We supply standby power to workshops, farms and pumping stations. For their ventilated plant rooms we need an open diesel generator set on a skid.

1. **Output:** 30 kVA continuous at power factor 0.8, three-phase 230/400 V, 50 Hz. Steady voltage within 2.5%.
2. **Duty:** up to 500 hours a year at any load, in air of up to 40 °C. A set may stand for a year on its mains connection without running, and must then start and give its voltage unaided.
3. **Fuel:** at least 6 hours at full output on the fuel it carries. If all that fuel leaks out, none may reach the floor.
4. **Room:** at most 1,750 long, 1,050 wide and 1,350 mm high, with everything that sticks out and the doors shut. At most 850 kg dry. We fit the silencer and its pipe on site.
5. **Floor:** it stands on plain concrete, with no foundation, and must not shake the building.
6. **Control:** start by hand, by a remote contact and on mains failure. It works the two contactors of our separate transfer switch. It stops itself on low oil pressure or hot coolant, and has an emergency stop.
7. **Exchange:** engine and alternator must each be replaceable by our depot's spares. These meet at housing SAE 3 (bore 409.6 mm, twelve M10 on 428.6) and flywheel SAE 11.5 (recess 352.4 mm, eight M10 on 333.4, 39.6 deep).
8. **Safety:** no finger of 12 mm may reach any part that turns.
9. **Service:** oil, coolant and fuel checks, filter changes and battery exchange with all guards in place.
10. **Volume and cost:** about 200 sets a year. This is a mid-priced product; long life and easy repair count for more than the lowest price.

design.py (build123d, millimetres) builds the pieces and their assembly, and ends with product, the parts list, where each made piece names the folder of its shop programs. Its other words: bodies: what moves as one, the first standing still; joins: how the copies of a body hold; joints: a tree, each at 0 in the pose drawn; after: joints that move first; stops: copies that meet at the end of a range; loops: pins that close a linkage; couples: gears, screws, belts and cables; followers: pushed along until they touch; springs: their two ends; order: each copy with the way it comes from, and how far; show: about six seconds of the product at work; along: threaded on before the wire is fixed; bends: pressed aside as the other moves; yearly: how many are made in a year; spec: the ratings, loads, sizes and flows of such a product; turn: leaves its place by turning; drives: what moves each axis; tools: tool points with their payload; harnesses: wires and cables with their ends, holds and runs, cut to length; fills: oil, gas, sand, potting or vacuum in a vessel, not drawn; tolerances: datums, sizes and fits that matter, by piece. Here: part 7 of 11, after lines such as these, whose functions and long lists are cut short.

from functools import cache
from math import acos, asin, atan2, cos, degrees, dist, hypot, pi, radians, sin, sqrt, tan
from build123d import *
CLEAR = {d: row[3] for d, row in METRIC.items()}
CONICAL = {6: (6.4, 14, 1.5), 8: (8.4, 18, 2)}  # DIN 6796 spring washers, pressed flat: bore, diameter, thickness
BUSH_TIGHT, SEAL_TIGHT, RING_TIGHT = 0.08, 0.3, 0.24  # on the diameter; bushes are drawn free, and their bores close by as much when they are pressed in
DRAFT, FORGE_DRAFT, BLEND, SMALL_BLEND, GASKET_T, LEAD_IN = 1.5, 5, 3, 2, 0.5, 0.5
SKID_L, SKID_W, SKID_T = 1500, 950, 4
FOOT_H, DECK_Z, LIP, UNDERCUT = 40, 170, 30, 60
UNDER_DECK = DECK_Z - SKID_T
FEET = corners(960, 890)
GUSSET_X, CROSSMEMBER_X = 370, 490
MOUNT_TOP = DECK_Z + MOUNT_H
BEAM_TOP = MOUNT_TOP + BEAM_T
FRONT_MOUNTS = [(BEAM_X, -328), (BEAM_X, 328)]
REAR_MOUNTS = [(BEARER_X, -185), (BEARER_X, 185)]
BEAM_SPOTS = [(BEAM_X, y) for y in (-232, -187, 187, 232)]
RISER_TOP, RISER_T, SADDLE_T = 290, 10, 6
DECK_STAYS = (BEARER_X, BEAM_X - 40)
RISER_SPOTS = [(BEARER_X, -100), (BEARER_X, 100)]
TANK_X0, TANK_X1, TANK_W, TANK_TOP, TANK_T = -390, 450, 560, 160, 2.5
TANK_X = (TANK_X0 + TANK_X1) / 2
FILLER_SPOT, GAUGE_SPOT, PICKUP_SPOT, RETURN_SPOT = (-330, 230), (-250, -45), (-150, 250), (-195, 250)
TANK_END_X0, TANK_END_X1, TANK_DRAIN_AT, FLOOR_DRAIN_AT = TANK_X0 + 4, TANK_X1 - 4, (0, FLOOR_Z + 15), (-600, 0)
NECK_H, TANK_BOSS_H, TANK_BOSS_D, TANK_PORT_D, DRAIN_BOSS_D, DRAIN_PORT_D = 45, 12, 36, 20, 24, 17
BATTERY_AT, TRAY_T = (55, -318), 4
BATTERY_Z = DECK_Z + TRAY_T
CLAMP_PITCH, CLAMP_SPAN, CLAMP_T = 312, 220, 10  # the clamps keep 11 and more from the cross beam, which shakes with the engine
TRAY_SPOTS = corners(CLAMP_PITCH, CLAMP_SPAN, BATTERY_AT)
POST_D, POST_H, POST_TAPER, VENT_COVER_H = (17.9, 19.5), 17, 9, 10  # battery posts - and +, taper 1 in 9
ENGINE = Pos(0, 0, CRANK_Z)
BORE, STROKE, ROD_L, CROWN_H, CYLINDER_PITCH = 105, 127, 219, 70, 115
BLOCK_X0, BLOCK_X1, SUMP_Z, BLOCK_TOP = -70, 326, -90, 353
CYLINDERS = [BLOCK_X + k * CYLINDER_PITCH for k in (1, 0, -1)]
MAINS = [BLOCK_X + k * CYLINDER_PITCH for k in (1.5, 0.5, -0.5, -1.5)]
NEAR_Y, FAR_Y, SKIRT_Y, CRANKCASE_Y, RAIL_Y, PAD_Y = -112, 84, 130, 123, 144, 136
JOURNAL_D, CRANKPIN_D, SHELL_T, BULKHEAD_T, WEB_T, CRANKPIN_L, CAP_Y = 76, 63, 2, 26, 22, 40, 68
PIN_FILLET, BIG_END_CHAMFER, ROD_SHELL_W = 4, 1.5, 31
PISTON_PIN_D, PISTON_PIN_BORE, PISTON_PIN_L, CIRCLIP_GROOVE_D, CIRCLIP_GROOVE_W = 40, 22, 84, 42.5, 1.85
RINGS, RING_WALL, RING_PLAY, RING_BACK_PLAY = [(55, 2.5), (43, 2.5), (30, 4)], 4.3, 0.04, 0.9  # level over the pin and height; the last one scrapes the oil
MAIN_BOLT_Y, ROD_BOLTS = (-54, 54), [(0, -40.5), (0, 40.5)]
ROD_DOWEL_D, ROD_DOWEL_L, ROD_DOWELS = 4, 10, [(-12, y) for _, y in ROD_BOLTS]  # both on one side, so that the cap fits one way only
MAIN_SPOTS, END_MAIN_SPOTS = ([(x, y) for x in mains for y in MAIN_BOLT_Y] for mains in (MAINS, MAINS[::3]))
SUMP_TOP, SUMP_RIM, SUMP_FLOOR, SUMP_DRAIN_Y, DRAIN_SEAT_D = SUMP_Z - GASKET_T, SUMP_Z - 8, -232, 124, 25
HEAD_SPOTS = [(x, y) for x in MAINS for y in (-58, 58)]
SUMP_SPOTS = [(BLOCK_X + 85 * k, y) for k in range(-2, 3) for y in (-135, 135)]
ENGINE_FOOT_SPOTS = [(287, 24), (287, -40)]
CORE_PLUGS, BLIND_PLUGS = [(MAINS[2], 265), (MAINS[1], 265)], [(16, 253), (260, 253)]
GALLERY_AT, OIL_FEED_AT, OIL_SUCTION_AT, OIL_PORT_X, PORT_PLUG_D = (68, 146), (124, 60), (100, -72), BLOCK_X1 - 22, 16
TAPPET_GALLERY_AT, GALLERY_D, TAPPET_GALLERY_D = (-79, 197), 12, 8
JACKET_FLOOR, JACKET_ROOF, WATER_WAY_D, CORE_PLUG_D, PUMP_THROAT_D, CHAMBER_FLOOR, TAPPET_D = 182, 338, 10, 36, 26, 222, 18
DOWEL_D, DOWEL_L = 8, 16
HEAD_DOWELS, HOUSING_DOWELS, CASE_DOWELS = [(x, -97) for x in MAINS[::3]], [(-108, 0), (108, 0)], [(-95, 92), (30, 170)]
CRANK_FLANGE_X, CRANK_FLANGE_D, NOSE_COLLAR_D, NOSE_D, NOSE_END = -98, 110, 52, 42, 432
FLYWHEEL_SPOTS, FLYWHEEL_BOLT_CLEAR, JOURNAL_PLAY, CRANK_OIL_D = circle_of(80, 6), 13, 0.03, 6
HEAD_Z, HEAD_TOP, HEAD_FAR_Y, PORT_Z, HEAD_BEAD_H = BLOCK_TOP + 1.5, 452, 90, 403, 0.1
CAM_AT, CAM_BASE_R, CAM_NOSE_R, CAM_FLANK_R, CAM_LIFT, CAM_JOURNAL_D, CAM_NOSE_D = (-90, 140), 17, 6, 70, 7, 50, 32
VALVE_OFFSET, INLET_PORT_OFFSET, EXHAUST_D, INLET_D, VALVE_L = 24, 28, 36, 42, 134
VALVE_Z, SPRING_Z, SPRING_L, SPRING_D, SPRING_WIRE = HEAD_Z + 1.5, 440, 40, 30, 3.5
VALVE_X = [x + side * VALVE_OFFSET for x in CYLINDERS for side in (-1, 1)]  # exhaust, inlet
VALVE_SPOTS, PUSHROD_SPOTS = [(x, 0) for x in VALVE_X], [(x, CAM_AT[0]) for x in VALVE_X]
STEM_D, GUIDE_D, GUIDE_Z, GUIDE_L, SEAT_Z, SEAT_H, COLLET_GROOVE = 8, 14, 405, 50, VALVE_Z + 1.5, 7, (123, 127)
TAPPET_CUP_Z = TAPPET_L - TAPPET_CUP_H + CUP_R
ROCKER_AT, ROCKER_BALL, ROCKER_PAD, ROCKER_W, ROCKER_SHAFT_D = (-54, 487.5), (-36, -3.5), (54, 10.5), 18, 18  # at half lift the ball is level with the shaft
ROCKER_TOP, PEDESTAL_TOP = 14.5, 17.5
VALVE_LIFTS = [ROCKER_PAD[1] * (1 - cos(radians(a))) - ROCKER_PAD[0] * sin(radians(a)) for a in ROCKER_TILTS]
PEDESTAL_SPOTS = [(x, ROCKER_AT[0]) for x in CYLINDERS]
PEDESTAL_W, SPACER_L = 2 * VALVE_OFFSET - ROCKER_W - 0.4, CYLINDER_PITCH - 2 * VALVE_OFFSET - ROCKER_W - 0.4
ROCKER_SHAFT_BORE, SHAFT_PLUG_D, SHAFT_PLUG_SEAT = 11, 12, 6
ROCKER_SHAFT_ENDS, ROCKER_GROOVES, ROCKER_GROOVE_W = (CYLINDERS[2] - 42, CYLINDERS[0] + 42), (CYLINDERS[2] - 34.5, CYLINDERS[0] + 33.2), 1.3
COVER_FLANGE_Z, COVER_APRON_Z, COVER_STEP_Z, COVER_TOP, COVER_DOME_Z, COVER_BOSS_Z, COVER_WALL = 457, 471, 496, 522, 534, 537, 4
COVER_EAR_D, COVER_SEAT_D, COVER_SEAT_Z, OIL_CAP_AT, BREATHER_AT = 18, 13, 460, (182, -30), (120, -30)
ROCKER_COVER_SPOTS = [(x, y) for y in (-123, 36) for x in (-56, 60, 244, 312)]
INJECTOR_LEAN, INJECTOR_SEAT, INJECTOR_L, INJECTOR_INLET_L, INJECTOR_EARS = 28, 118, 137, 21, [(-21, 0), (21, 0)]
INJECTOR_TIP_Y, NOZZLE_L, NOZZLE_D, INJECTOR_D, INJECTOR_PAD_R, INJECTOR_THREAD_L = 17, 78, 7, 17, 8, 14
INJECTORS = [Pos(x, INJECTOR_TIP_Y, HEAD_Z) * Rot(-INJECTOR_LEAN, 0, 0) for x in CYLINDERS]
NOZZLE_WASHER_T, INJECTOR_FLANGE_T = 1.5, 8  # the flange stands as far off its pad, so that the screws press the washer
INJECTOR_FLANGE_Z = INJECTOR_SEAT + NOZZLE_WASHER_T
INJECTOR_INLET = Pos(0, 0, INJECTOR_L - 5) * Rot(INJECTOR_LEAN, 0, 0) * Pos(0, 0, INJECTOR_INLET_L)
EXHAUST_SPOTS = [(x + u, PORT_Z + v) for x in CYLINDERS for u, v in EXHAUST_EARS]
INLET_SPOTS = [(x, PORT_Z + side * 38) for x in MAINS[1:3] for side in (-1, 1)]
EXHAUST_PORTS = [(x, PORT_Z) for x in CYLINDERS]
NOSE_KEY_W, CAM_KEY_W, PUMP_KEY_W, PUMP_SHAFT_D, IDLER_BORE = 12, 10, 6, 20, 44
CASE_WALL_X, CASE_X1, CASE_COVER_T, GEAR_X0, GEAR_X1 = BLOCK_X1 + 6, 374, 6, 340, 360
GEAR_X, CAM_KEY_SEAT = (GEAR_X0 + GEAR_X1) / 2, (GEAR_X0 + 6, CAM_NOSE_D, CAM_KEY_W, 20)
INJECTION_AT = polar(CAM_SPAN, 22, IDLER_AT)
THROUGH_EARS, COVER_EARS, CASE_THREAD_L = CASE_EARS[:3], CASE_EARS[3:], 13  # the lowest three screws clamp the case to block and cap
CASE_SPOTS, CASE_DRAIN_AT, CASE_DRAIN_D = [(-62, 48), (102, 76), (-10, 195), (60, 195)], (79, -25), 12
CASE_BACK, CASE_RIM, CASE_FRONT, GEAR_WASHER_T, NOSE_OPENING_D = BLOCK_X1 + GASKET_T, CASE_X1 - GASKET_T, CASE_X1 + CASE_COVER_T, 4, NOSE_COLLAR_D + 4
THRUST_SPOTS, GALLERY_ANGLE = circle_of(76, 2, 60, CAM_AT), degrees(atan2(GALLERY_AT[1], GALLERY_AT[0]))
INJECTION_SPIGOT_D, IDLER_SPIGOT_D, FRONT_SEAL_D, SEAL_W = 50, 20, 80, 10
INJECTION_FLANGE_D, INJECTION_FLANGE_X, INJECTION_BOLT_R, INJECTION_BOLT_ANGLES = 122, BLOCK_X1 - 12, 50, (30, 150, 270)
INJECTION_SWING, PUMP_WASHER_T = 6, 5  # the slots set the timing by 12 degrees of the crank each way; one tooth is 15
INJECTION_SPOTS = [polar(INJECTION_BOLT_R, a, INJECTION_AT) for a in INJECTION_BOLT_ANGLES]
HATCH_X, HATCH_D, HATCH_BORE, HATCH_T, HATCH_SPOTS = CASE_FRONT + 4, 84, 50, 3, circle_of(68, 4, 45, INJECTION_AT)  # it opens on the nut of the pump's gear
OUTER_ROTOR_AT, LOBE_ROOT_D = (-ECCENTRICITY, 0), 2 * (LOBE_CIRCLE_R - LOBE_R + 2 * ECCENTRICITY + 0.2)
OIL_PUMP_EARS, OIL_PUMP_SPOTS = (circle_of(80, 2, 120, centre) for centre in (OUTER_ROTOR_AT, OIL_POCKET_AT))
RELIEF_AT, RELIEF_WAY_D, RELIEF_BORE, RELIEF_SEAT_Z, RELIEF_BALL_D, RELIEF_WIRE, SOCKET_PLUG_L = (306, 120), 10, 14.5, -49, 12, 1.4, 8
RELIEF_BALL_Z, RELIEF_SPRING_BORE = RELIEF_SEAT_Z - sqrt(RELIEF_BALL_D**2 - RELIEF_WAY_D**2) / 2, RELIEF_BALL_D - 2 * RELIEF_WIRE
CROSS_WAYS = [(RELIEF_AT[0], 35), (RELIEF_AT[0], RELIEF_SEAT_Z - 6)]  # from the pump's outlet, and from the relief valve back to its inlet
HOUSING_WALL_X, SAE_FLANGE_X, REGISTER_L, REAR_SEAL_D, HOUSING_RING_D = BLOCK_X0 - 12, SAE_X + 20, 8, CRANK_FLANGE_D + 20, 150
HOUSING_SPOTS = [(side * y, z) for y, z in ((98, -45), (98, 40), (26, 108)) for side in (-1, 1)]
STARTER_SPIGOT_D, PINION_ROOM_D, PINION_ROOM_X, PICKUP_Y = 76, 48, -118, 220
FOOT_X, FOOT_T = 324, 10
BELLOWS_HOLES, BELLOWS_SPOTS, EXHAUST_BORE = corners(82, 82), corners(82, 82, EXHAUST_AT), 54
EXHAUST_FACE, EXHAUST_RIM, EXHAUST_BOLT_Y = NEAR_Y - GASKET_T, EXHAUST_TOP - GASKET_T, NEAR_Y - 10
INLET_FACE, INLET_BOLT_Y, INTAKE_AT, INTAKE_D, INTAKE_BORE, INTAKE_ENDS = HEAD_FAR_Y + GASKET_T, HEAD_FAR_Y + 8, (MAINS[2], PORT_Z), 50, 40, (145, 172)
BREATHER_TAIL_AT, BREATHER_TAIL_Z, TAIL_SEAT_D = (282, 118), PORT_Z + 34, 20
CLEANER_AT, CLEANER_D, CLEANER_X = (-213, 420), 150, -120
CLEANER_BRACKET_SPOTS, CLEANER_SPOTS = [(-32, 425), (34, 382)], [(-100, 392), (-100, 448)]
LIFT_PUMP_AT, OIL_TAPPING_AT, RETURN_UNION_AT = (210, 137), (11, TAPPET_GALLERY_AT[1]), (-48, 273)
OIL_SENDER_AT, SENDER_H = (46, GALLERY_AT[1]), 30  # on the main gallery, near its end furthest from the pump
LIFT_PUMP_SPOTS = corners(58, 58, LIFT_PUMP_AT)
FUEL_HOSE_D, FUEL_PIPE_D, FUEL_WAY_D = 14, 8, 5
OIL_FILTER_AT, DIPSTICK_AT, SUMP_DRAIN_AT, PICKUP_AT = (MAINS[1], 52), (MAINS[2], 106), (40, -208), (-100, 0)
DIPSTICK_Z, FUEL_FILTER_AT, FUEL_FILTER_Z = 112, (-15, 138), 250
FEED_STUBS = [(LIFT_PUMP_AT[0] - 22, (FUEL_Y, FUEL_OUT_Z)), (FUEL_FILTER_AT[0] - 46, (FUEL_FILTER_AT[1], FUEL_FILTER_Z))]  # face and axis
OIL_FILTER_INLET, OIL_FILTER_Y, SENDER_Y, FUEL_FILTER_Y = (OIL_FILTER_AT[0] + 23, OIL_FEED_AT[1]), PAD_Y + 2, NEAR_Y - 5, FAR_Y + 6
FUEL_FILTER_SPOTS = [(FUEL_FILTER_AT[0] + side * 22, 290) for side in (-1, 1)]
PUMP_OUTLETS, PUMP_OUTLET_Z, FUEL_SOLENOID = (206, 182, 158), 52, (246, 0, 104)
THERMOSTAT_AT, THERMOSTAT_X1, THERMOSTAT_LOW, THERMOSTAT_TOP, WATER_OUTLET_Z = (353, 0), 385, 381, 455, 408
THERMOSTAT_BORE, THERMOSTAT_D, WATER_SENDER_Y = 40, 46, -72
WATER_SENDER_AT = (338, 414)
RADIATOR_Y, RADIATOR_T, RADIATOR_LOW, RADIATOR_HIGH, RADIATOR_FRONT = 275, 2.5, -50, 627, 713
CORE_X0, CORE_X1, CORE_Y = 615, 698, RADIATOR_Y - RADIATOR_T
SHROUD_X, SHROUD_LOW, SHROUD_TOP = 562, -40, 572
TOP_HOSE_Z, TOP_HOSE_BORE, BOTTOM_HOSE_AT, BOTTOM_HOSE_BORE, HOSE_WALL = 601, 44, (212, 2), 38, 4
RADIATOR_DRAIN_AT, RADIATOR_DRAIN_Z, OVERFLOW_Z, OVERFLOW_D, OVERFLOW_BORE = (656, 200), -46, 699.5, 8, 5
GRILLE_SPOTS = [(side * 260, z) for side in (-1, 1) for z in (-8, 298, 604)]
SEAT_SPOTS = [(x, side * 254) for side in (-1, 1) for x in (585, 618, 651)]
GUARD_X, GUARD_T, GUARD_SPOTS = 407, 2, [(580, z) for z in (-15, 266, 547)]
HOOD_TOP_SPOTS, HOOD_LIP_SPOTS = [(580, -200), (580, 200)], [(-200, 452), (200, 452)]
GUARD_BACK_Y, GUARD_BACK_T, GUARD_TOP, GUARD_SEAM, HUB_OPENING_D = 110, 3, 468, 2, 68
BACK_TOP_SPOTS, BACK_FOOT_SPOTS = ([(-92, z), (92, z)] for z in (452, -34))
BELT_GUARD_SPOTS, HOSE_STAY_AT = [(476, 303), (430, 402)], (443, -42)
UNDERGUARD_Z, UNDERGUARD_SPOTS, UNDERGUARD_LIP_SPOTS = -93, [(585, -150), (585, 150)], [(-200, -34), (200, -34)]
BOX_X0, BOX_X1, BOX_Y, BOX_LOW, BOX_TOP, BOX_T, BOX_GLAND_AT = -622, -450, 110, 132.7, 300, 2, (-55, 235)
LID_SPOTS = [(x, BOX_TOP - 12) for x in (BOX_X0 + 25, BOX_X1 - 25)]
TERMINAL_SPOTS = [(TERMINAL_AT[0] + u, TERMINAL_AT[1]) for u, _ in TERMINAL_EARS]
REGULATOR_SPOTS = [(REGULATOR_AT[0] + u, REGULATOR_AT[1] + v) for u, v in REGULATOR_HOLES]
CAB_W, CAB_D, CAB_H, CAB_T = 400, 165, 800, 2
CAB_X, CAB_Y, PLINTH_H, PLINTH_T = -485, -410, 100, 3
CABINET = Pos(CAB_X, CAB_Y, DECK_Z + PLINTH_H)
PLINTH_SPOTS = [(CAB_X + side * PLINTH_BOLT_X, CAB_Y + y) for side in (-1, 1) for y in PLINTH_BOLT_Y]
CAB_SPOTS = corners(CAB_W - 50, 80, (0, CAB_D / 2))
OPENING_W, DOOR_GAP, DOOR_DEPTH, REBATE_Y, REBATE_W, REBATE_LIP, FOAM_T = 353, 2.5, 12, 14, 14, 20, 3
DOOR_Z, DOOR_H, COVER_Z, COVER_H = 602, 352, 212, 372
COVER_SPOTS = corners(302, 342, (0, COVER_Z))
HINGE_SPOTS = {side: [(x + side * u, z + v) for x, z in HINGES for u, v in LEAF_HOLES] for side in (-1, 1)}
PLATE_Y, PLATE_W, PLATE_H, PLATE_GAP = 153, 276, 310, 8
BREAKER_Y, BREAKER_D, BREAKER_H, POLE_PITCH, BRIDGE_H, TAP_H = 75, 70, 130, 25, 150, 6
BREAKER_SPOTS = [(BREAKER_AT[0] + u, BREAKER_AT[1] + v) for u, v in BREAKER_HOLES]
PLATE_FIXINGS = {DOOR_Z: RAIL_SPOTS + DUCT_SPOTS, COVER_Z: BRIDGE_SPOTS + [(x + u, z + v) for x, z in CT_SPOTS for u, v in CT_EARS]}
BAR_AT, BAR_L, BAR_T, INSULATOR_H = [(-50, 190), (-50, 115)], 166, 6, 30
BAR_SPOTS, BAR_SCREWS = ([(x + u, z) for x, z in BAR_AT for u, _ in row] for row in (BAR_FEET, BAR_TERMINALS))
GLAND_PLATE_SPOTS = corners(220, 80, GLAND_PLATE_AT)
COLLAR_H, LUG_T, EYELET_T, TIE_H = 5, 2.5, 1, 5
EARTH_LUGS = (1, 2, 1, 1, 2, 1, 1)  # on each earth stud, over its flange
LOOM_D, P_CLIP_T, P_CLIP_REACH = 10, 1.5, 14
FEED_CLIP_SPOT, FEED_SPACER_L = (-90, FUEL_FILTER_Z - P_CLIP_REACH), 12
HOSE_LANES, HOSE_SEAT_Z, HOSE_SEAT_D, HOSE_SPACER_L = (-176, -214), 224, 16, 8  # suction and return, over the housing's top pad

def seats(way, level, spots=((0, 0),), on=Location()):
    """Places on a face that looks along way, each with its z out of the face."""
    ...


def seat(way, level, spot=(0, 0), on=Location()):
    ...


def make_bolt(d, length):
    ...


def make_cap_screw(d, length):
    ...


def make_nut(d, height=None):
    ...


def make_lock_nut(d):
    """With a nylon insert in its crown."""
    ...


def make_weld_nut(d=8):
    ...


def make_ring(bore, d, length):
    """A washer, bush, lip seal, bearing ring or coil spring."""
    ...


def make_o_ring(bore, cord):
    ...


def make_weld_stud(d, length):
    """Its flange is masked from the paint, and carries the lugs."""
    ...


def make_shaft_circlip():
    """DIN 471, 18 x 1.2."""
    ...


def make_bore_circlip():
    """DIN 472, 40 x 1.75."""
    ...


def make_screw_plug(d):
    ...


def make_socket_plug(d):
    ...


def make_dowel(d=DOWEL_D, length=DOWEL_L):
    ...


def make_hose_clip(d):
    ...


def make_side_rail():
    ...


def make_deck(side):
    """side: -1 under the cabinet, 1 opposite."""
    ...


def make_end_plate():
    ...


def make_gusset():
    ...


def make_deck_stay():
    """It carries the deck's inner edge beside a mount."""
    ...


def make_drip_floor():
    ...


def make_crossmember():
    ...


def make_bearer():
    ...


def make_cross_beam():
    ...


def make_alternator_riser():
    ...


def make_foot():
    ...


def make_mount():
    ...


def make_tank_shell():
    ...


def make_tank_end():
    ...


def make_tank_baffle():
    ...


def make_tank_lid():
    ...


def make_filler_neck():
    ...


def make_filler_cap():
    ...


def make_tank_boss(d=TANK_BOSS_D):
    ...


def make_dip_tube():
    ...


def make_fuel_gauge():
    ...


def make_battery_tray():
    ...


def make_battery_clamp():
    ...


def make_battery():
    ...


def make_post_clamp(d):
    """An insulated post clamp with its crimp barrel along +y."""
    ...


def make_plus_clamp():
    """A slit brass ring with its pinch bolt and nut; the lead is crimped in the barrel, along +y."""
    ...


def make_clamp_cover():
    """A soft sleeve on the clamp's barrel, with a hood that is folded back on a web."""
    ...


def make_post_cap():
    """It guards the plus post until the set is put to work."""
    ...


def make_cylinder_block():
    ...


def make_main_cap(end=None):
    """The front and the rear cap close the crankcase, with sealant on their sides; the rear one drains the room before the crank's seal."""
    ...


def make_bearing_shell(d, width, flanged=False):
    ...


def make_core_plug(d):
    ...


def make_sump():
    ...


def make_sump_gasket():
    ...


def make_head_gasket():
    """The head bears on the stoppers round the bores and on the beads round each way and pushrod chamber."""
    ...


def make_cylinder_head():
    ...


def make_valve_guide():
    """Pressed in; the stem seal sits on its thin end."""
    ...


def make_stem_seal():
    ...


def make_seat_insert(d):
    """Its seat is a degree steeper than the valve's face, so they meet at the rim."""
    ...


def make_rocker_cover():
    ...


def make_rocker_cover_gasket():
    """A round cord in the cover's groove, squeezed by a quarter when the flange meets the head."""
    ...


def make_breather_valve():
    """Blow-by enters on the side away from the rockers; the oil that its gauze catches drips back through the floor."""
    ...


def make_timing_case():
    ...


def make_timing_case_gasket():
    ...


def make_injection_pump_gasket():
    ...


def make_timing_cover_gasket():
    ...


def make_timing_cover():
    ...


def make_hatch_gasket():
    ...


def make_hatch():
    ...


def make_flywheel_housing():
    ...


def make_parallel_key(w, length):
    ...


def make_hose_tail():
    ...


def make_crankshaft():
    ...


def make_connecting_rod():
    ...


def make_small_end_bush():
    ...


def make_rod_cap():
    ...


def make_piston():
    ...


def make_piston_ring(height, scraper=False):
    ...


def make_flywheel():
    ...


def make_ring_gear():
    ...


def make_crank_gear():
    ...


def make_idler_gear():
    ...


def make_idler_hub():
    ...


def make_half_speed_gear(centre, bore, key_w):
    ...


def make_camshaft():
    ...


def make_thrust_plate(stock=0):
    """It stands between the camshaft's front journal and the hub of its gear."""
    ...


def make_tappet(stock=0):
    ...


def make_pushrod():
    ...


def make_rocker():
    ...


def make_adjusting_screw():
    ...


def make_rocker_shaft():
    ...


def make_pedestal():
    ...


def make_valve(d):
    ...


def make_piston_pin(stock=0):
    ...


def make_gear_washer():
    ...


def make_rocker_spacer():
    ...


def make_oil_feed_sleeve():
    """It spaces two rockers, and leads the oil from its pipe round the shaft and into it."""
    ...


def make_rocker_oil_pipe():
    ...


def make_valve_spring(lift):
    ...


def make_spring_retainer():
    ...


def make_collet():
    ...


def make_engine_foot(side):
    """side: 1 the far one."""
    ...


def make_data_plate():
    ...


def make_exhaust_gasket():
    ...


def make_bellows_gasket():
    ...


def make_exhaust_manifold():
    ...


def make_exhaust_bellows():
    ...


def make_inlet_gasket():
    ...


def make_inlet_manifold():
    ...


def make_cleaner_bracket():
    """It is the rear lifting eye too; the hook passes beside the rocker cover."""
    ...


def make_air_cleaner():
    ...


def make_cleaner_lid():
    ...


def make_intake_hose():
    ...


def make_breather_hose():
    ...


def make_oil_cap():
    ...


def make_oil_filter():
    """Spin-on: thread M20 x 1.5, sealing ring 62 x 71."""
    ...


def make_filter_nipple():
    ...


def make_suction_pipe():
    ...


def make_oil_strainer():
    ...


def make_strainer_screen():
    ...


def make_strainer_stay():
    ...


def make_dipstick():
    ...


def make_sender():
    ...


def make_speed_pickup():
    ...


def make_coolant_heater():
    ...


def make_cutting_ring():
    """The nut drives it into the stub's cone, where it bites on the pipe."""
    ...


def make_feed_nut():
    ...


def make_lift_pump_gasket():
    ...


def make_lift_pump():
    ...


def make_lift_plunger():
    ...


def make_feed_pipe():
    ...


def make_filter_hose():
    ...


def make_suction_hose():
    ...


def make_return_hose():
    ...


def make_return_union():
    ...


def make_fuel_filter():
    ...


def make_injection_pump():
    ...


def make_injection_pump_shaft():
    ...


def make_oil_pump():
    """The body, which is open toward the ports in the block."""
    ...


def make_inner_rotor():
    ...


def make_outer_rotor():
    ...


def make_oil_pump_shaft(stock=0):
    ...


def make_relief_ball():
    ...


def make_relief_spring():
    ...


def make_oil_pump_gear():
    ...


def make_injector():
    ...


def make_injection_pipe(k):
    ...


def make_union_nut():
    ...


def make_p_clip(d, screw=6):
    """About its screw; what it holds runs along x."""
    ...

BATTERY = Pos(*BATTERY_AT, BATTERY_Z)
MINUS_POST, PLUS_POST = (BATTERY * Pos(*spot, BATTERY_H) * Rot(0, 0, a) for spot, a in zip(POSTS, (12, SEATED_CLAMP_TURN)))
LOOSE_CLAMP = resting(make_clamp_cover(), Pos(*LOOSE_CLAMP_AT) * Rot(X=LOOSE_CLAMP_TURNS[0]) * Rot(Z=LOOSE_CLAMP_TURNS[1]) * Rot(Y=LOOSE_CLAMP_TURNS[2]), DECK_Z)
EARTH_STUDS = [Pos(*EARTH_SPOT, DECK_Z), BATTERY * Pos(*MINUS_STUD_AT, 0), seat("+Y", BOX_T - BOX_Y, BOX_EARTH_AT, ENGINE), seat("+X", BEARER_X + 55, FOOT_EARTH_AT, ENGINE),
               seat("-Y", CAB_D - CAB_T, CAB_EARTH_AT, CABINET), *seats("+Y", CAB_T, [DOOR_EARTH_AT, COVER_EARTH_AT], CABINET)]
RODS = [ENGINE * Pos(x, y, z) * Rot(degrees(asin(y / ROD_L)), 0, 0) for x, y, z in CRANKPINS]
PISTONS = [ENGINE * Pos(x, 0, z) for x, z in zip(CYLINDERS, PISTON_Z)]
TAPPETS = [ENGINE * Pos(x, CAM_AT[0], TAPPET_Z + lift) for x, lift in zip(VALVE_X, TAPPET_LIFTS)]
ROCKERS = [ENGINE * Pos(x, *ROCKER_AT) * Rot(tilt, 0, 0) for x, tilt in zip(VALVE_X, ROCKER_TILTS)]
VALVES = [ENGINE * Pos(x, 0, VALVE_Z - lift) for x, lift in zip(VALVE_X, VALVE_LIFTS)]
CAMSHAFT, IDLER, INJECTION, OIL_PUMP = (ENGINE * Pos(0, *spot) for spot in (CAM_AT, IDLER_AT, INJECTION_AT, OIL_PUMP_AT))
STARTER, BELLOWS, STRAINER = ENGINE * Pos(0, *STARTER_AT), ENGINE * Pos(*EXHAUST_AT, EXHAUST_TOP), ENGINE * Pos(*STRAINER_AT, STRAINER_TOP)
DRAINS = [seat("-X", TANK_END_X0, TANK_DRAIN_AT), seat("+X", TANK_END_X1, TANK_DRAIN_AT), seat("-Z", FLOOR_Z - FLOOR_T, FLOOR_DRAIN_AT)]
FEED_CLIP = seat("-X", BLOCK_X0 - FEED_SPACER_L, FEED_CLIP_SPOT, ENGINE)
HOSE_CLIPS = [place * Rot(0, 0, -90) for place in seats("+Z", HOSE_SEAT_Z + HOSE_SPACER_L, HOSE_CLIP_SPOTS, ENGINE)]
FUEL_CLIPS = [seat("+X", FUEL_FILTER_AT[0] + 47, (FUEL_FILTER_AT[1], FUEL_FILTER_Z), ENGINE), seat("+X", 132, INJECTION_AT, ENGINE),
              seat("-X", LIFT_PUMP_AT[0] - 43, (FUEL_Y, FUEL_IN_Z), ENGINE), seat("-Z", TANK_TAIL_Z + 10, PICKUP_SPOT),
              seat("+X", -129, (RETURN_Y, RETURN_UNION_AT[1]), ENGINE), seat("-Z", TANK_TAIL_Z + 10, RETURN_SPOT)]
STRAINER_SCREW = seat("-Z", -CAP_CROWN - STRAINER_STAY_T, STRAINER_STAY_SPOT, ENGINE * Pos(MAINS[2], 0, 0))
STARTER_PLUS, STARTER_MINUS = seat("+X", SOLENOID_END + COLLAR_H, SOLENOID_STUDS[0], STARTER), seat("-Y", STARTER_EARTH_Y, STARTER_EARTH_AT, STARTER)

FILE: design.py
EARTH_STACKS = [place * Pos(0, 0, (lugs + 1) * LUG_T) for place, lugs in zip(EARTH_STUDS, EARTH_LUGS)]
STUD_STACKS = [place * Pos(0, 0, lugs * LUG_T) for place, lugs in zip([STARTER_PLUS, STARTER_MINUS], (3, 1))]
BAR_STACKS = seats("-Y", PLATE_Y - INSULATOR_H - BAR_T - 2, BAR_SCREWS, CABINET)
PRESS_NUTS = {
    4: {"Control plate-1": seats("+Y", PLATE_Y + CAB_T, PLATE_FIXINGS[DOOR_Z], CABINET),
        "Power plate-1": seats("+Y", PLATE_Y + CAB_T, PLATE_FIXINGS[COVER_Z], CABINET),
        "Breaker bridge-1": seats("+Y", BREAKER_Y + CAB_T, BREAKER_SPOTS, CABINET),
        "Terminal box-1": seats("+Y", BOX_Y, REGULATOR_SPOTS, ENGINE)},
    5: {"Fan shroud-1": [*seats("+Y", RADIATOR_T - CORE_Y, GUARD_SPOTS, ENGINE), *seats("-Y", CORE_Y - RADIATOR_T, GUARD_SPOTS, ENGINE),
                         *seats("-Z", SHROUD_TOP - RADIATOR_T, HOOD_TOP_SPOTS, ENGINE), *seats("+Z", SHROUD_LOW + RADIATOR_T, UNDERGUARD_SPOTS, ENGINE)],
        "Near fan guard-1": seats("+X", GUARD_X + GUARD_T, [HOOD_LIP_SPOTS[0], UNDERGUARD_LIP_SPOTS[0]], ENGINE),
        "Far fan guard-1": seats("+X", GUARD_X + GUARD_T, [HOOD_LIP_SPOTS[1], UNDERGUARD_LIP_SPOTS[1]], ENGINE),
        "Guard back-1": seats("+X", GUARD_X + GUARD_BACK_T, BACK_TOP_SPOTS + BACK_FOOT_SPOTS, ENGINE),
        "Hose stay-1": seats("-Z", TOP_HOSE_Z - 28 - GUARD_T, [HOSE_STAY_AT], ENGINE),
        "Terminal box-1": seats("+Y", BOX_T - BOX_Y, LID_SPOTS, ENGINE) + seats("-Y", BOX_Y - BOX_T, LID_SPOTS, ENGINE),
        "Terminal box end-1": seats("+X", BOX_X1, TERMINAL_SPOTS, ENGINE),
        "Cabinet shell-1": seats("+Y", CAB_T, HINGE_SPOTS[1], CABINET),
        "Cabinet back-1": seats("-Z", 0, GLAND_PLATE_SPOTS, CABINET),
        "Rebate frame-1": seats("+Y", REBATE_Y + CAB_T, COVER_SPOTS, CABINET),
        "Power plate-1": seats("+Y", PLATE_Y + CAB_T, BAR_SPOTS, CABINET),
        "Control door-1": seats("+Y", CAB_T, HINGE_SPOTS[-1], CABINET)},
    6: {**{f"{name} radiator side-1": seats("-X", RADIATOR_FRONT - RADIATOR_T, GRILLE_SPOTS[k:k + 3], ENGINE) + seats("+Z", RADIATOR_LOW + RADIATOR_T, SEAT_SPOTS[k:k + 3], ENGINE)
           for name, k in (("Near", 0), ("Far", 3))},
        **{f"{name} plinth cheek-1": seats("-Z", -PLINTH_T, CAB_SPOTS[k::2], CABINET) for name, k in (("Left", 0), ("Right", 1))}},
}

if __name__ == "__main__":
    assembly = Compound(children=[
        make_drip_floor(),  # Drip floor-1
        *[Rot(0, 0, a) * make_side_rail() for a in (0, 180)],  # Side rail
        *[Rot(0, 0, a) * make_end_plate() for a in (0, 180)],  # End plate
        *[Rot(0, 0, a) * Pos(x, 0, 0) * make_gusset() for a in (0, 180) for x in (-GUSSET_X, GUSSET_X)],  # Gusset
        *[Pos(x, 0, 0) * Rot(0, 0, a) * make_deck_stay() for a in (0, 180) for x in DECK_STAYS],  # Deck stay
        make_crossmember(),  # Crossmember-1
        make_deck(-1),  # Front deck-1
        make_deck(1),  # Rear deck-1
        make_bearer(),  # Bearer-1
        *[p * make_weld_nut() for p in seats("-Z", UNDER_DECK, PLINTH_SPOTS + TRAY_SPOTS[:2])],  # Weld nut
        *[p * make_foot() for p in seats("+Z", 0, FEET)],  # Foot
        *[p * make_lock_nut(12) for p in seats("+Z", FOOT_H + SKID_T, FEET)],  # M12 lock nut
        *[p * make_weld_stud(8, 20) for p in EARTH_STUDS],  # Earth stud
        *[p * make_ring(*CONICAL[8]) for p in EARTH_STACKS],  # M8 spring washer
        *[p * Pos(0, 0, CONICAL[8][2]) * make_nut(8) for p in EARTH_STACKS],  # Earth nut
        make_tank_shell(),  # Tank shell-1
        *[Pos(x, 0, 0) * make_tank_end() for x in (TANK_END_X0, TANK_END_X1 - TANK_T)],  # Tank end
        Pos(TANK_X, 0, 0) * make_tank_baffle(),  # Tank baffle-1
        make_tank_lid(),  # Tank lid-1
        seat("+Z", TANK_TOP, FILLER_SPOT) * make_filler_neck(),  # Filler neck-1
        *[p * make_tank_boss() for p in seats("+Z", TANK_TOP, [PICKUP_SPOT, RETURN_SPOT, GAUGE_SPOT]) + DRAINS[2:]],  # Tank boss
        *[p * make_tank_boss(DRAIN_BOSS_D) for p in DRAINS[:2]],  # Drain boss
        seat("+Z", TANK_TOP + NECK_H, FILLER_SPOT) * make_filler_cap(),  # Filler cap-1
        *[p * make_dip_tube() for p in seats("+Z", TANK_TOP + TANK_BOSS_H, [PICKUP_SPOT, RETURN_SPOT])],  # Dip tube
        seat("+Z", TANK_TOP + TANK_BOSS_H, GAUGE_SPOT) * make_fuel_gauge(),  # Fuel gauge-1
        *[p * make_screw_plug(16) for p in [*[boss * Pos(0, 0, TANK_BOSS_H) for boss in DRAINS], seat("-Z", RADIATOR_DRAIN_Z, RADIATOR_DRAIN_AT, ENGINE)]],  # Screw plug

        *[p * make_mount() for p in seats("+Z", DECK_Z, FRONT_MOUNTS + REAR_MOUNTS)],  # Rubber mount
        *[p * make_weld_nut(12) for p in seats("-Z", UNDER_DECK, FRONT_MOUNTS + REAR_MOUNTS)],  # Mount weld nut
        make_cross_beam(),  # Cross beam-1
        make_alternator_riser(),  # Alternator riser-1
        *[p * make_ring(13, 24, 2.5) for p in seats("+Z", BEAM_TOP, FRONT_MOUNTS) + seats("+Z", MOUNT_TOP + RISER_T, REAR_MOUNTS)],  # Mount washer
        *[p * make_lock_nut(12) for p in seats("+Z", BEAM_TOP + 2.5, FRONT_MOUNTS) + seats("+Z", MOUNT_TOP + RISER_T + 2.5, REAR_MOUNTS)],  # M12 lock nut
        Pos(*BATTERY_AT, DECK_Z) * make_battery_tray(),  # Battery tray-1
        BATTERY * make_battery(),  # Battery-1
        *[BATTERY * Rot(0, 0, a) * make_battery_clamp() for a in (0, 180)],  # Battery clamp
        *[p * make_bolt(8, 25) for p in seats("+Z", BATTERY_Z + CLAMP_T, TRAY_SPOTS[:2]) + seats("-Z", DECK_Z, TRAY_SPOTS[2:])],  # M8x25 bolt
        *[p * make_lock_nut(8) for p in seats("+Z", BATTERY_Z + CLAMP_T, TRAY_SPOTS[2:])],  # Battery nut
        MINUS_POST * make_post_clamp(POST_D[0]),  # Minus post clamp-1
        LOOSE_CLAMP * make_plus_clamp(),  # Plus post clamp-1
        LOOSE_CLAMP * make_clamp_cover(),  # Plus clamp cover-1
        PLUS_POST * make_post_cap(),  # Post cap-1
        ENGINE * make_cylinder_block(),  # Cylinder block-1
        *[p * make_core_plug(CORE_PLUG_D) for p in (seat("+Y", FAR_Y, CORE_PLUGS[0], ENGINE), seat("-X", BLOCK_X0, (0, PORT_Z), ENGINE))],  # Core plug
        *[p * make_socket_plug(14) for p in [*seats("+X", BLOCK_X1, [GALLERY_AT, OIL_FEED_AT], ENGINE), seat("-X", BLOCK_X0, GALLERY_AT, ENGINE)]],  # Gallery plug
        *[seat(way, x, TAPPET_GALLERY_AT, ENGINE) * make_socket_plug(10) for way, x in (("+X", BLOCK_X1), ("-X", BLOCK_X0))],  # Oil way plug
        *[p * make_socket_plug(10) for p in seats("+Y", PAD_Y, CROSS_WAYS, ENGINE)],  # Oil way plug
        ENGINE * Pos(*RELIEF_AT, RELIEF_BALL_Z) * make_relief_ball(),  # Relief ball-1
        seat("+Z", SUMP_Z + SOCKET_PLUG_L, RELIEF_AT, ENGINE) * make_relief_spring(),  # Relief spring-1
        seat("-Z", SUMP_Z, RELIEF_AT, ENGINE) * make_socket_plug(16),  # Relief plug-1
        seat("-X", BLOCK_X0 + 1, CAM_AT, ENGINE) * make_core_plug(CAM_JOURNAL_D),  # Cam bore plug-1
        seat("+X", BLOCK_X1, OIL_SUCTION_AT, ENGINE) * make_socket_plug(22),  # Suction plug-1
        seat("-Z", SUMP_Z, (OIL_PORT_X, OIL_SUCTION_AT[0]), ENGINE) * make_core_plug(PORT_PLUG_D),  # Pump port plug-1
        *[p * make_dowel() for p in seats("+Z", BLOCK_TOP - DOWEL_L / 2, HEAD_DOWELS, ENGINE) + seats("+X", BLOCK_X0 - DOWEL_L / 2, HOUSING_DOWELS, ENGINE) + seats("-X", CASE_WALL_X, CASE_DOWELS, ENGINE)],  # Dowel
        ENGINE * make_crankshaft(),  # Crankshaft-1
        *[ENGINE * Pos(MAINS[k], 0, 0) * Rot(a, 0, 0) * make_bearing_shell(JOURNAL_D, 24) for a in (0, 180) for k in (0, 1, 3)],  # Main shell
        *[ENGINE * Pos(MAINS[2], 0, 0) * Rot(a, 0, 0) * make_bearing_shell(JOURNAL_D, 30.8, True) for a in (0, 180)],  # Thrust shell
        *[ENGINE * Pos(x, 0, 0) * make_main_cap() for x in MAINS[1:3]],  # Main cap
        ENGINE * Pos(MAINS[0], 0, 0) * make_main_cap("front"),  # End main cap-1
        ENGINE * Pos(MAINS[3], 0, 0) * Rot(0, 0, 180) * make_main_cap("rear"),  # Rear main cap-1
        *[p * make_bolt(14, 80) for p in seats("-Z", -58, MAIN_SPOTS, ENGINE)],  # Main bolt
        *[p * make_connecting_rod() for p in RODS],  # Connecting rod
        *[p * make_rod_cap() for p in RODS],  # Rod cap
        *[p * make_dowel(ROD_DOWEL_D, ROD_DOWEL_L) for rod in RODS for p in seats("+Z", -ROD_DOWEL_L / 2, ROD_DOWELS, rod)],  # Rod dowel
        *[p * Rot(a, 0, 0) * make_bearing_shell(CRANKPIN_D, ROD_SHELL_W) for p in RODS for a in (0, 180)],  # Rod shell
        *[p * make_cap_screw(10, 40) for rod in RODS for p in seats("-Z", -24, ROD_BOLTS, rod)],  # Rod bolt
        *[p * Pos(0, 0, ROD_L) * make_small_end_bush() for p in RODS],  # Small end bush
        *[p * make_piston() for p in PISTONS],  # Piston
        *[seat("+X", -PISTON_PIN_L / 2, on=p) * make_piston_pin() for p in PISTONS],  # Piston pin
        *[seat(way, side * (PISTON_PIN_L / 2 + 0.15), on=p) * make_bore_circlip() for p in PISTONS for way, side in (("+X", 1), ("-X", -1))],  # Bore circlip
        *[p * Pos(0, 0, z) * Rot(0, 0, 120 * k) * make_piston_ring(height) for p in PISTONS for k, (z, height) in enumerate(RINGS[:2])],  # Piston ring
        *[p * Pos(0, 0, RINGS[2][0]) * Rot(0, 0, 240) * make_piston_ring(RINGS[2][1], True) for p in PISTONS],  # Oil control ring
        ENGINE * make_sump_gasket(),  # Sump gasket-1
        ENGINE * make_sump(),  # Sump-1
        *[p * make_bolt(8, 20) for p in seats("-Z", SUMP_RIM, SUMP_SPOTS, ENGINE)],  # M8x20 bolt
        seat("+Y", SUMP_DRAIN_Y, SUMP_DRAIN_AT, ENGINE) * make_screw_plug(16),  # Screw plug-5
        ENGINE * make_flywheel_housing(),  # Flywheel housing-1
        seat("+X", BLOCK_X0 - 1.15, on=ENGINE) * make_o_ring(HOUSING_RING_D, 3),  # Housing O-ring-1
        *[p * make_bolt(12, 30) for p in seats("-X", HOUSING_WALL_X, HOUSING_SPOTS, ENGINE)],  # Housing bolt
        seat("+X", HOUSING_WALL_X, on=ENGINE) * make_ring(CRANK_FLANGE_D, REAR_SEAL_D + SEAL_TIGHT, SEAL_W),  # Rear oil seal-1
        ENGINE * make_flywheel(),  # Flywheel-1
        ENGINE * make_ring_gear(),  # Ring gear-1
        *[p * make_bolt(12, 35) for p in seats("-X", CRANK_FLANGE_X - 18, FLYWHEEL_SPOTS, ENGINE)],  # M12x35 bolt
        CAMSHAFT * make_camshaft(),  # Camshaft-1
        ENGINE * make_thrust_plate(),  # Thrust plate-1
        *[p * make_cap_screw(6, 16) for p in [*seats("+X", CASE_WALL_X, THRUST_SPOTS + OIL_PUMP_SPOTS, ENGINE), STRAINER_SCREW]],  # Socket screw
        *[p * make_tappet() for p in TAPPETS],  # Tappet
        *[p * Pos(0, 0, TAPPET_CUP_Z) * make_pushrod() for p in TAPPETS],  # Pushrod
        ENGINE * make_timing_case_gasket(),  # Timing case gasket-1
        ENGINE * make_timing_case(),  # Timing case-1
        *[p * make_bolt(8, 16) for p in seats("+X", CASE_WALL_X, CASE_SPOTS, ENGINE)],  # M8x16 bolt
        ENGINE * make_crank_gear(),  # Crank gear-1
        ENGINE * Pos(GEAR_X, 0, NOSE_D / 2) * make_parallel_key(NOSE_KEY_W, 18),  # Crank gear key-1
        IDLER * make_idler_hub(),  # Idler hub-1
        IDLER * make_idler_gear(),  # Idler gear-1
        seat("+X", GEAR_X0, on=IDLER) * make_ring(40 + BUSH_TIGHT, IDLER_BORE + BUSH_TIGHT, GEAR_X1 - GEAR_X0),  # Idler bush-1
        CAMSHAFT * make_half_speed_gear(CAM_AT, CAM_NOSE_D, CAM_KEY_W),  # Cam gear-1
        CAMSHAFT * Pos(GEAR_X0 + 6, 0, CAM_NOSE_D / 2) * make_parallel_key(CAM_KEY_W, 20),  # Cam gear key-1
        INJECTION * make_half_speed_gear(INJECTION_AT, PUMP_SHAFT_D, PUMP_KEY_W),  # Injection pump gear-1
        *[p * make_gear_washer() for p in (seat("+X", GEAR_X1, on=CAMSHAFT), seat("+X", GEAR_X1 + 0.1, on=IDLER))],  # Gear washer
        seat("+X", GEAR_X1 + GEAR_WASHER_T, on=CAMSHAFT) * make_bolt(12, 25),  # M12x25 bolt-1
        seat("+X", GEAR_X1 + 0.1 + GEAR_WASHER_T, on=IDLER) * make_bolt(12, 50),  # Idler bolt-1
        ENGINE * make_timing_cover_gasket(),  # Timing cover gasket-1
        ENGINE * make_timing_cover(),  # Timing cover-1
        *[p * make_bolt(6, 16) for p in seats("+X", CASE_FRONT, COVER_EARS[:-1], ENGINE)],  # M6x16 bolt
        *[p * make_bolt(6, 65) for p in seats("+X", CASE_FRONT, THROUGH_EARS, ENGINE)],  # Timing cover through bolt
        ENGINE * make_hatch_gasket(),  # Pump gear hatch gasket-1
        ENGINE * make_hatch(),  # Pump gear hatch-1
        *[p * make_bolt(6, 12) for p in seats("+X", HATCH_X + GASKET_T + HATCH_T, HATCH_SPOTS, ENGINE)],  # M6x12 bolt
        seat("+X", CASE_X1 + 2, on=ENGINE) * make_ring(60, FRONT_SEAL_D + SEAL_TIGHT, SEAL_W),  # Front oil seal-1
        ENGINE * make_head_gasket(),  # Head gasket-1
        ENGINE * make_cylinder_head(),  # Cylinder head-1
        *[p * make_bolt(14, 120) for p in seats("+Z", HEAD_TOP, HEAD_SPOTS, ENGINE)],  # Head bolt
        *[p * make_valve_guide() for p in seats("+Z", GUIDE_Z, VALVE_SPOTS, ENGINE)],  # Valve guide
        *[p * make_stem_seal() for p in seats("+Z", GUIDE_Z + GUIDE_L, VALVE_SPOTS, ENGINE)],  # Valve stem seal
        *[p * make_seat_insert(EXHAUST_D) for p in seats("+Z", SEAT_Z, VALVE_SPOTS[::2], ENGINE)],  # Exhaust seat insert
        *[p * make_seat_insert(INLET_D) for p in seats("+Z", SEAT_Z, VALVE_SPOTS[1::2], ENGINE)],  # Inlet seat insert
        *[p * make_valve(EXHAUST_D) for p in VALVES[::2]],  # Exhaust valve
        *[p * make_valve(INLET_D) for p in VALVES[1::2]],  # Inlet valve
        *[ENGINE * Pos(x, 0, SPRING_Z) * make_valve_spring(0) for x, lift in zip(VALVE_X, VALVE_LIFTS) if not lift],  # Valve spring
        *[ENGINE * Pos(x, 0, SPRING_Z) * make_valve_spring(max(VALVE_LIFTS)) for x, lift in zip(VALVE_X, VALVE_LIFTS) if lift],  # Open valve spring
        *[p * make_spring_retainer() for p in VALVES],  # Spring retainer
        *[p * Rot(0, 0, a) * make_collet() for p in VALVES for a in (0, 180)],  # Valve collet
        *[ENGINE * Pos(x, *ROCKER_AT) * make_pedestal() for x in CYLINDERS],  # Rocker pedestal
        ENGINE * Pos(0, *ROCKER_AT) * make_rocker_shaft(),  # Rocker shaft-1
        *[seat(way, x, ROCKER_AT, ENGINE) * make_core_plug(SHAFT_PLUG_D) for way, x in zip(("-X", "+X"), ROCKER_SHAFT_ENDS)],  # Rocker shaft plug
        seat("+X", MAINS[2] - SPACER_L / 2, ROCKER_AT, ENGINE) * make_rocker_spacer(),  # Rocker spacer-1
        ENGINE * Pos(MAINS[1], *ROCKER_AT) * Rot(-45, 0, 0) * make_oil_feed_sleeve(),  # Oil feed sleeve-1
        ENGINE * make_rocker_oil_pipe(),  # Rocker oil pipe-1
        *[seat("+X", x, ROCKER_AT, ENGINE) * make_shaft_circlip() for x in (CYLINDERS[0] + 33.25, CYLINDERS[2] - 34.45)],  # Rocker circlip
        *[p * make_rocker() for p in ROCKERS],  # Rocker
        *[p * Pos(0, *ROCKER_BALL) * make_adjusting_screw() for p in ROCKERS],  # Adjusting screw
        *[p * Pos(0, ROCKER_BALL[0], ROCKER_TOP) * make_nut(8, 4) for p in ROCKERS],  # Adjusting nut
        *[p * make_bolt(8, 65) for p in seats("+Z", ROCKER_AT[1] + PEDESTAL_TOP, PEDESTAL_SPOTS, ENGINE)],  # Pedestal bolt
        ENGINE * make_rocker_cover_gasket(),  # Rocker cover gasket-1
        ENGINE * make_rocker_cover(),  # Rocker cover-1
        *[p * make_bolt(6, 16) for p in seats("+Z", COVER_SEAT_Z, ROCKER_COVER_SPOTS, ENGINE)],  # M6x16 bolt
        ENGINE * make_engine_foot(-1),  # Near engine foot-1
        ENGINE * make_engine_foot(1),  # Far engine foot-1
        *[p * make_bolt(12, 25) for p in seats("-Y", -PAD_Y - FOOT_T, ENGINE_FOOT_SPOTS, ENGINE) + seats("+Y", PAD_Y + FOOT_T, ENGINE_FOOT_SPOTS, ENGINE)],  # M12x25 bolt
        *[p * make_bolt(12, 35) for p in seats("+Z", BEAM_TOP + FOOT_T, BEAM_SPOTS) + seats("-Z", RISER_TOP - RISER_T, RISER_SPOTS)],  # M12x35 bolt
        *[p * make_lock_nut(12) for p in seats("-Z", MOUNT_TOP, BEAM_SPOTS) + seats("+Z", RISER_TOP + SADDLE_T, RISER_SPOTS)],  # M12 lock nut
        seat("-Y", -SKIRT_Y, (173, -21), ENGINE) * make_data_plate(),  # Data plate-1
        *[p * make_exhaust_gasket() for p in seats("-Y", NEAR_Y, EXHAUST_PORTS, ENGINE)],  # Exhaust gasket
        ENGINE * make_exhaust_manifold(),  # Exhaust manifold-1
        *[p * make_bolt(8, 25) for p in seats("-Y", EXHAUST_BOLT_Y, EXHAUST_SPOTS, ENGINE)],  # Exhaust bolt
        BELLOWS * make_bellows_gasket(),  # Bellows gasket-1
        BELLOWS * make_exhaust_bellows(),  # Exhaust bellows-1
        *[p * make_bolt(8, 25) for p in seats("+Z", 10, BELLOWS_HOLES, BELLOWS)],  # M8x25 bolt
        ENGINE * make_inlet_gasket(),  # Inlet gasket-1
        ENGINE * make_inlet_manifold(),  # Inlet manifold-1
        *[p * make_hose_tail() for p in (seat("+Z", BREATHER_TAIL_Z, BREATHER_TAIL_AT, ENGINE), seat("-Z", THERMOSTAT_LOW, THERMOSTAT_AT, ENGINE))],  # Hose tail
        *[p * make_bolt(8, 20) for p in seats("+Y", INLET_BOLT_Y, INLET_SPOTS, ENGINE)],  # M8x20 bolt
        ENGINE * make_cleaner_bracket(),  # Air cleaner bracket-1
        *[p * make_bolt(10, 25) for p in seats("-X", BLOCK_X0 - 5, CLEANER_BRACKET_SPOTS, ENGINE)],  # M10x25 bolt
        ENGINE * make_air_cleaner(),  # Air cleaner-1
        seat("+Y", -168, CLEANER_AT, ENGINE) * make_ring(70, 124, 292),  # Air filter element-1
        ENGINE * make_cleaner_lid(),  # Air cleaner lid-1
        *[p * make_bolt(8, 16) for p in seats("+X", CLEANER_X + 5, CLEANER_SPOTS, ENGINE)],  # M8x16 bolt
        ENGINE * make_intake_hose(),  # Intake hose-1
        *[p * make_hose_clip(58) for p in (seat("+Y", 147, CLEANER_AT, ENGINE), seat("+Y", 159, (MAINS[2], PORT_Z), ENGINE))],  # Intake hose clip
        ENGINE * make_breather_hose(),  # Breather hose-1
        seat("+Z", COVER_BOSS_Z, BREATHER_AT, ENGINE) * make_breather_valve(),  # Breather valve-1
        seat("+Z", COVER_BOSS_Z, OIL_CAP_AT, ENGINE) * make_oil_cap(),  # Oil filler cap-1
        seat("+Y", OIL_FILTER_Y, OIL_FILTER_AT, ENGINE) * make_filter_nipple(),  # Oil filter nipple-1
        seat("+Y", OIL_FILTER_Y, OIL_FILTER_AT, ENGINE) * make_oil_filter(),  # Oil filter-1
        seat("+Z", DIPSTICK_Z, DIPSTICK_AT, ENGINE) * make_dipstick(),  # Dipstick-1
        ENGINE * make_suction_pipe(),  # Suction pipe-1
        STRAINER * make_oil_strainer(),  # Oil strainer-1
        STRAINER * make_strainer_screen(),  # Strainer screen-1
        ENGINE * make_strainer_stay(),  # Strainer stay-1
        OIL_PUMP * make_oil_pump(),  # Oil pump-1
        OIL_PUMP * make_oil_pump_gear(),  # Oil pump gear-1
        OIL_PUMP * make_oil_pump_shaft(),  # Oil pump shaft-1
        OIL_PUMP * make_inner_rotor(),  # Inner pump rotor-1
        OIL_PUMP * Pos(0, *OUTER_ROTOR_AT) * make_outer_rotor(),  # Outer pump rotor-1
        seat("+Y", FUEL_FILTER_Y, OIL_SENDER_AT, ENGINE) * make_sender(),  # Oil pressure sender-1
        seat("-Y", SENDER_Y, OIL_TAPPING_AT, ENGINE) * make_screw_plug(16),  # Screw plug-6
        seat("-Y", WATER_SENDER_Y, WATER_SENDER_AT, ENGINE) * make_sender(),  # Coolant temperature sender-1
        seat("+Y", PICKUP_Y, PICKUP_AT, ENGINE) * make_speed_pickup(),  # Speed pickup-1
        seat("+Y", FAR_Y, CORE_PLUGS[1], ENGINE) * make_coolant_heater(),  # Coolant heater-1
        ENGINE * make_lift_pump(),  # Lift pump-1
        ENGINE * make_lift_plunger(),  # Lift pump plunger-1
        ENGINE * make_lift_pump_gasket(),  # Lift pump gasket-1
        *[p * make_bolt(6, 16) for p in seats("-Y", -PAD_Y - 8, LIFT_PUMP_SPOTS, ENGINE)],  # M6x16 bolt
        ENGINE * make_fuel_filter(),  # Fuel filter-1
        *[p * make_bolt(8, 16) for p in seats("+Y", FAR_Y + 14, FUEL_FILTER_SPOTS, ENGINE)],  # M8x16 bolt
        ENGINE * make_feed_pipe(),  # Feed pipe-1
        *[seat("-X", *stub, ENGINE) * make_cutting_ring() for stub in FEED_STUBS],  # Cutting ring
        *[seat("-X", *stub, ENGINE) * make_feed_nut() for stub in FEED_STUBS],  # Feed union nut
        FEED_CLIP * Pos(0, 0, -FEED_SPACER_L) * make_ring(CLEAR[8], 16, FEED_SPACER_L),  # Feed clip spacer-1
        FEED_CLIP * Pos(0, 0, 2 * P_CLIP_T) * make_bolt(8, 25),  # M8x25 bolt-9
        ENGINE * make_filter_hose(),  # Filter hose-1
        ENGINE * make_suction_hose(),  # Suction hose-1
        ENGINE * make_return_union(),  # Return union-1
        ENGINE * make_return_hose(),  # Return hose-1
        *[p * make_hose_clip(FUEL_HOSE_D) for p in FUEL_CLIPS],  # Fuel hose clip
        *[p * Pos(0, 0, -HOSE_SPACER_L) * make_ring(6.4, 12, HOSE_SPACER_L) for p in HOSE_CLIPS],  # Spacer sleeve
        *[p * make_p_clip(FUEL_HOSE_D) for p in HOSE_CLIPS],  # Fuel line clip
        *[p * Pos(0, 0, 2 * P_CLIP_T) * make_cap_screw(6, 20) for p in HOSE_CLIPS],  # M6x20 screw
        ENGINE * make_injection_pump_gasket(),  # Injection pump gasket-1
        INJECTION * make_injection_pump(),  # Injection pump-1
        INJECTION * make_injection_pump_shaft(),  # Injection pump shaft-1
        *[p * make_ring(8.4, 16, 1.6) for p in seats("-X", INJECTION_FLANGE_X, INJECTION_SPOTS, ENGINE)],  # Injection pump washer
        *[p * make_bolt(8, 25) for p in seats("-X", INJECTION_FLANGE_X - 1.6, INJECTION_SPOTS, ENGINE)],  # M8x25 bolt
        seat("+X", GEAR_X1, on=INJECTION) * make_ring(15, 40, PUMP_WASHER_T),  # Pump gear washer-1
        seat("+X", GEAR_X1 + PUMP_WASHER_T, on=INJECTION) * make_nut(14),  # Injection pump nut-1
        *[ENGINE * p * make_injector() for p in INJECTORS],  # Injector
        *[ENGINE * p * Pos(0, 0, NOZZLE_L) * make_ring(7.2, 15, NOZZLE_WASHER_T) for p in INJECTORS],  # Nozzle washer
        *[p * make_cap_screw(6, 20) for on in INJECTORS for p in seats("+Z", INJECTOR_FLANGE_Z + INJECTOR_FLANGE_T, INJECTOR_EARS, ENGINE * on)],  # M6x20 screw
        ENGINE * make_injection_pipe(0),  # Front injection pipe-1
        ENGINE * make_injection_pipe(1),  # Middle injection pipe-1
        ENGINE * make_injection_pipe(2),  # Rear injection pipe-1
        *[p * make_union_nut() for x, on in zip(PUMP_OUTLETS, INJECTORS) for p in (INJECTION * Pos(x, 0, PUMP_OUTLET_Z), ENGINE * on * INJECTOR_INLET)],  # Union nut
